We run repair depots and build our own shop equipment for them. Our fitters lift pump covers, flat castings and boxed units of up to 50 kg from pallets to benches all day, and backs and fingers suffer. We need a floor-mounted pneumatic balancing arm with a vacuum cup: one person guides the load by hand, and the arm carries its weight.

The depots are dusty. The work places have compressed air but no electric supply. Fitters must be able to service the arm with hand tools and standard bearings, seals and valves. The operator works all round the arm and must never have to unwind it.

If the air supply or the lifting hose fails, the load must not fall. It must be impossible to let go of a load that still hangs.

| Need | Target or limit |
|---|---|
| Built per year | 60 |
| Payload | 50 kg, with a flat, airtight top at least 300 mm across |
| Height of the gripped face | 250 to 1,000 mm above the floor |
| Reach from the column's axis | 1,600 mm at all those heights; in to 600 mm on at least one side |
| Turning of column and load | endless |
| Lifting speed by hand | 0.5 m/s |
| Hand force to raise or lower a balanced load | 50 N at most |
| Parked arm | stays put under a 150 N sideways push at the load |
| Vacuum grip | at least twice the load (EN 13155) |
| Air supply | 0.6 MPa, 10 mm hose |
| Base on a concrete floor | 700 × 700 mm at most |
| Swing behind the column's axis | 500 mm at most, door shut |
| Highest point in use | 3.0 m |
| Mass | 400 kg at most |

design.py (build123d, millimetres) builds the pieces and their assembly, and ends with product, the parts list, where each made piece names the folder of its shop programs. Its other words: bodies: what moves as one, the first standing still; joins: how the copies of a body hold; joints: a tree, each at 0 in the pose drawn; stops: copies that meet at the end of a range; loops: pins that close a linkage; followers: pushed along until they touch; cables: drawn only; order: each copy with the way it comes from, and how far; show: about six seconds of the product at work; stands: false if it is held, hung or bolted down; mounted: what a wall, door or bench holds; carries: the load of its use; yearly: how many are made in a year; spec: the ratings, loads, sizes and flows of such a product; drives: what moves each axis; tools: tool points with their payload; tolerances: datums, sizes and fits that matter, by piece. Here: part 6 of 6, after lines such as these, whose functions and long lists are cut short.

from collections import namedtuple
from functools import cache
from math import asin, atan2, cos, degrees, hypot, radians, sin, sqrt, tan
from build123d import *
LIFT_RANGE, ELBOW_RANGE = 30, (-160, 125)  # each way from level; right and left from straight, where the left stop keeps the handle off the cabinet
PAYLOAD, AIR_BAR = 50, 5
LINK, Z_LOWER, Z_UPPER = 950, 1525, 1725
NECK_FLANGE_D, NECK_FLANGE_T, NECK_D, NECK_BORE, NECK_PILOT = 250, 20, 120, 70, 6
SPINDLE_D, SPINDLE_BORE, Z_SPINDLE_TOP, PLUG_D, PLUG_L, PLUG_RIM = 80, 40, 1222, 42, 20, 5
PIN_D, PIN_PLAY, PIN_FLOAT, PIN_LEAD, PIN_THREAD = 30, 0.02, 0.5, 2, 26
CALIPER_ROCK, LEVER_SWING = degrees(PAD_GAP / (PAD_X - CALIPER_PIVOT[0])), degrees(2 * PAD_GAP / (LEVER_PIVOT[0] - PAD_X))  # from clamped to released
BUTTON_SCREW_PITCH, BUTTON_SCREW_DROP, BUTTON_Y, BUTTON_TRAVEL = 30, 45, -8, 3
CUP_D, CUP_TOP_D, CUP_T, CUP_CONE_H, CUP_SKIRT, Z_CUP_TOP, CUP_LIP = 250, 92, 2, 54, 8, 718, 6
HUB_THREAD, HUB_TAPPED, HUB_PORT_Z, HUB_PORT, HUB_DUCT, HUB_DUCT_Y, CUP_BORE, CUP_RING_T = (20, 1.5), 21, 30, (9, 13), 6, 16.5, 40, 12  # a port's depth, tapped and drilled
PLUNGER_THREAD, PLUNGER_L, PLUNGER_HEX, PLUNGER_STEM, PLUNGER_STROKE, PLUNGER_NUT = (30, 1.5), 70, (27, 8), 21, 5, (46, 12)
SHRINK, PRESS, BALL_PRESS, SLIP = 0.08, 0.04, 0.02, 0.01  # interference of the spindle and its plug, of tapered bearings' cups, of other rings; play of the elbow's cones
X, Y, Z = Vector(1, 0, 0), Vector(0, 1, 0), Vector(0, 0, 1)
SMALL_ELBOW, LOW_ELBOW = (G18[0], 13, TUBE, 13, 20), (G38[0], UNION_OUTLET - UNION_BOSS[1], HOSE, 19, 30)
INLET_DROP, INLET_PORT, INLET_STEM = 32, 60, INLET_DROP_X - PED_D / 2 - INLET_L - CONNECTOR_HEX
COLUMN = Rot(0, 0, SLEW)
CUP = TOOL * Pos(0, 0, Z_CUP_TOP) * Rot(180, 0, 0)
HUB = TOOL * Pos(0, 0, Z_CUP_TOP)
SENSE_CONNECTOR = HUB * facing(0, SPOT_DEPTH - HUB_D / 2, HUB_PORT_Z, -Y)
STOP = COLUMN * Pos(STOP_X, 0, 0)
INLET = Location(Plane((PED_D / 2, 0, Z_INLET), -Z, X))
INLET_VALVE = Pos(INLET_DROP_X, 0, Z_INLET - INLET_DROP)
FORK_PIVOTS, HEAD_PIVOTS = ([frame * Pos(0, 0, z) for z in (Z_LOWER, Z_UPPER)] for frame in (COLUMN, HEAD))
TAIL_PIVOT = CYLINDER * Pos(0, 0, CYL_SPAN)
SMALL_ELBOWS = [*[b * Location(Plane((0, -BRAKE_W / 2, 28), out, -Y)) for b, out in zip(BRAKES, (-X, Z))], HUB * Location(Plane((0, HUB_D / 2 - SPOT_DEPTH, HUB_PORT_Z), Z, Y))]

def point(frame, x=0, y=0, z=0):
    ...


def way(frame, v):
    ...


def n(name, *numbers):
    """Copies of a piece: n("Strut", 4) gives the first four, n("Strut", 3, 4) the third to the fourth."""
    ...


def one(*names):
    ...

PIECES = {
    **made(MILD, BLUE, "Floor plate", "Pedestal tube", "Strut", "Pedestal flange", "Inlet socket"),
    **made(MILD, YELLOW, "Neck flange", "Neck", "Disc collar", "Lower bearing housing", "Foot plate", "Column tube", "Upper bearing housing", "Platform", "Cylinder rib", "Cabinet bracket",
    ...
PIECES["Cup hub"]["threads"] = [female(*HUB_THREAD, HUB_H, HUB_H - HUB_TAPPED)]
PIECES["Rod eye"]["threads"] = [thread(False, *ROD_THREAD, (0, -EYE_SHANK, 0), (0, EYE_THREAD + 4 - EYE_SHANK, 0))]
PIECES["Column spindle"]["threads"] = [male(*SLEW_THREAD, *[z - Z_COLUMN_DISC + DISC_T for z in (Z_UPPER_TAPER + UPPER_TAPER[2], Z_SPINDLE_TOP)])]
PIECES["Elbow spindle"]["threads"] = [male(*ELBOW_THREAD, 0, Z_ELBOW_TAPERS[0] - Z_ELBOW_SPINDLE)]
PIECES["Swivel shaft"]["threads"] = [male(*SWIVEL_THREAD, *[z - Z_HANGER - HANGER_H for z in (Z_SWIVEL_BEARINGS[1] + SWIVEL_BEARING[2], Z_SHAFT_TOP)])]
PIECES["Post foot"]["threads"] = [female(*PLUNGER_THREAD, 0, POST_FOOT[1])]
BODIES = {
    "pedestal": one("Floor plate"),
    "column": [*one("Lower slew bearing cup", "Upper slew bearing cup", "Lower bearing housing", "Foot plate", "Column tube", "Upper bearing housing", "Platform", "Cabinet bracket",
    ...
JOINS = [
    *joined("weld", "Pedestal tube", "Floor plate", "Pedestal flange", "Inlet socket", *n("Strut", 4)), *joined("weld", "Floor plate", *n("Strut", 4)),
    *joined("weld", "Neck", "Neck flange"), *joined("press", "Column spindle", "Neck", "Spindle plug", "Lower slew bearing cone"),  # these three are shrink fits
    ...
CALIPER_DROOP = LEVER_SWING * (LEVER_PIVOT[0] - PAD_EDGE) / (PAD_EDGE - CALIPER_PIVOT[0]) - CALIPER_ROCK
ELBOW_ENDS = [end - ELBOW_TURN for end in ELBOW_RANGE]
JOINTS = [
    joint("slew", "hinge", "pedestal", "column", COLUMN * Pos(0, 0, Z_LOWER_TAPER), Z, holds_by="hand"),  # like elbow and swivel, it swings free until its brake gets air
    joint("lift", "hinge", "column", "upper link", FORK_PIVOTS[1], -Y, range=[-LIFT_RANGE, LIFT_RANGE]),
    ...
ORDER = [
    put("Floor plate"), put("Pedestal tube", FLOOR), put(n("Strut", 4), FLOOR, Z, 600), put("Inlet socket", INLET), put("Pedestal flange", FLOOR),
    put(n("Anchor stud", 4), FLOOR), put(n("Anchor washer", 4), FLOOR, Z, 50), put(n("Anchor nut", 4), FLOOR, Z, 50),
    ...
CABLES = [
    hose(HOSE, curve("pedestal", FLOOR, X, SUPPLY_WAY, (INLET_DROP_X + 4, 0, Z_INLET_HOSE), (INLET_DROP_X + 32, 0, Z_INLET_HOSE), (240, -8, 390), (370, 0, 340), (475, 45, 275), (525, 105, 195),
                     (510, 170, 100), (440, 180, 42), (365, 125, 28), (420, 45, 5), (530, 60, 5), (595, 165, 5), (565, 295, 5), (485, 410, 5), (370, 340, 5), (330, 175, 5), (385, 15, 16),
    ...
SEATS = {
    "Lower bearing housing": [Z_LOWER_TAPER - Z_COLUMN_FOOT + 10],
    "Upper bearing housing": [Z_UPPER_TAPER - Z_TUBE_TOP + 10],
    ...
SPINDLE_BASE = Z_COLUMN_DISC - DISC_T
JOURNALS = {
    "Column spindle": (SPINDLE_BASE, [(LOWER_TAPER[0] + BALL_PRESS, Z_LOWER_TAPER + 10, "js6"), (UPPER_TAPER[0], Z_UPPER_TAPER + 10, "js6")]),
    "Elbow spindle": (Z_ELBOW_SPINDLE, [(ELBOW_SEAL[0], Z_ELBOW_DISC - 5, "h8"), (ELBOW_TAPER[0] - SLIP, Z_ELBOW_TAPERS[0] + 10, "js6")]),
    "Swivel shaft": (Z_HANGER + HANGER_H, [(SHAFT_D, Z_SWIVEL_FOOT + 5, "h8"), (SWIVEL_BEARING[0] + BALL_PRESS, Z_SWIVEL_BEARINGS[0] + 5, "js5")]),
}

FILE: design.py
FITS = {
    **{name: [([0, 0, z], "JS7", 1.6) for z in heights] for name, heights in SEATS.items()},
    **{name: [([d / 2, 0, z - base], band, 0.8) for d, z, band in journals] for name, (base, journals) in JOURNALS.items()},
    **{name: [([(PIN_D - PIN_PLAY) / 2, 0, 0], "js6", 0.8)] for name in ("Fork pin", "Head pin", "Tail pin", "Cylinder pin")},
    "Neck": [([0, 0, 60], "JS6", 1.6)],  # this and the rest are shrink fits
    "Spindle plug": [([(PLUG_D + SHRINK) / 2, 0, -10], "js6", 1.6)],
}
FITS["Column spindle"] += [([(NECK_BORE + SHRINK) / 2, 0, -60], "js6", 1.6), ([0, 0, Z_SPINDLE_TOP - SPINDLE_BASE - 10], "JS6", 1.6)]

product = {
    "name": "Pneumatic balancing manipulator arm with vacuum cup, 50 kg",
    "yearly": 60,
    "pieces": PIECES,
    "bodies": BODIES,
    "joins": JOINS,
    "joints": JOINTS,
    "loops": [{"between": ["lower link", "head"], "at": point(HEAD_PIVOTS[0]), "axis": way(COLUMN, -Y)},
              {"between": ["piston rod", "upper link"], "at": point(TAIL_PIVOT), "axis": way(COLUMN, -Y)},
              {"between": ["stop rod", "upper link"], "at": point(STOP, z=Z_UPPER), "axis": way(COLUMN, -Y)}],
    "followers": [{"joint": f"{axis} brake lever", "between": one(f"Caliper lever-{k}", f"Lever lift screw-{k}"), "toward": 1} for k, axis in enumerate(("slew", "elbow"), 1)]
                 + [{"joint": "set down valve", "between": one("Set down plunger", "Valve flag"), "toward": -1}],
    "stops": [{"joint": "lift", "at": LIFT_RANGE, "between": one("Stop buffer", "Stop guide")}, {"joint": "lift", "at": -LIFT_RANGE, "between": one("Stop buffer-2", "Stop guide")},
              {"joint": "elbow", "at": ELBOW_ENDS[1], "between": one("Elbow bumper", "Elbow stop block")}, {"joint": "elbow", "at": ELBOW_ENDS[0], "between": one("Elbow bumper-2", "Elbow stop block")},
              *[{"joint": f"{axis} {part}", "at": end, "between": one(f"Brake pad-{2 * k - lower}", disc)} for k, axis, disc in ((1, "slew", "Column brake disc"), (2, "elbow", "Elbow brake disc"))
                for part, end, lower in (("brake lever", LEVER_SWING, 0), ("caliper", -CALIPER_DROOP, 0), ("caliper", CALIPER_ROCK, 1))],
              {"joint": "tool brake", "at": 1, "between": one("Tool brake pad", "Swivel brake disc")}],
    # 4.9 kN on the piston's rod side at the load limiter's 0.26 MPa, less 3% for its seals, on an arm of 0.28 m; arm and rated load need 1250 N m when level
    "drives": [{"joint": "lift", "by": one("Lift cylinder barrel", "Lift cylinder rod"), "rated": 1330, "peak": 1330, "speed": 30}],
    "tools": [{"on": "Suction cup-1", "at": point(CUP, z=CUP_CONE_H + CUP_SKIRT), "payload_kg": PAYLOAD}],
    "cables": CABLES,
    "order": ORDER,
    "show": [{"move": {"lift": -28, "elbow": -25, "tool swivel": 25}, "seconds": 1.4}, {"move": {"cup plunger": PLUNGER_STROKE, "grip button": BUTTON_TRAVEL}, "seconds": 0.3},
             {"move": {"cup plunger": 0, "grip button": 0, "lift": 22}, "seconds": 1.3}, {"move": {"slew": 70, "elbow": 95, "tool swivel": -110}, "seconds": 1.8},
             {"move": {"lift": -12}, "seconds": 0.9}, {"move": {"cup plunger": PLUNGER_STROKE, "enable button": BUTTON_TRAVEL, "release button": BUTTON_TRAVEL}, "seconds": 0.3},
             {"move": {"cup plunger": 0, "enable button": 0, "release button": 0, "lift": 0, "slew": 0, "elbow": 0, "tool swivel": 0}, "seconds": 1.8}],
    "stands": False,
    "mounted": ["Floor plate-1", *n("Anchor stud", 4)],
    "carries": [{"on": ["Cup hub-1"], "newtons": round(PAYLOAD * 9.81)}],
    "tolerances": {name: {"general": "ISO 2768-mK", "features": [{"at": where, "size": band, "ra": ra} for where, band, ra in fits]} for name, fits in FITS.items()},
    "spec": {
        "grams": 300000,
        "flows": [{"of": "air", "bar": AIR_BAR + 1, "in": point(INLET_VALVE, 24, 0, -INLET_PORT), "out": point(INLET, z=-26), "bore": 6},
                  {"of": "air", "bar": 1, "in": point(HUB, 0, HUB_DUCT_Y, 2), "out": point(SMALL_ELBOWS[2], SMALL_ELBOW[4] - 2, 0, SMALL_ELBOW[1]), "bore": 4},  # the cup's air is 0.6 bar under the room's
                  {"of": "air", "bar": 1, "in": point(HUB, 0, -HUB_DUCT_Y, 2), "out": point(SENSE_CONNECTOR, z=16), "bore": 2.5}],
    },
}
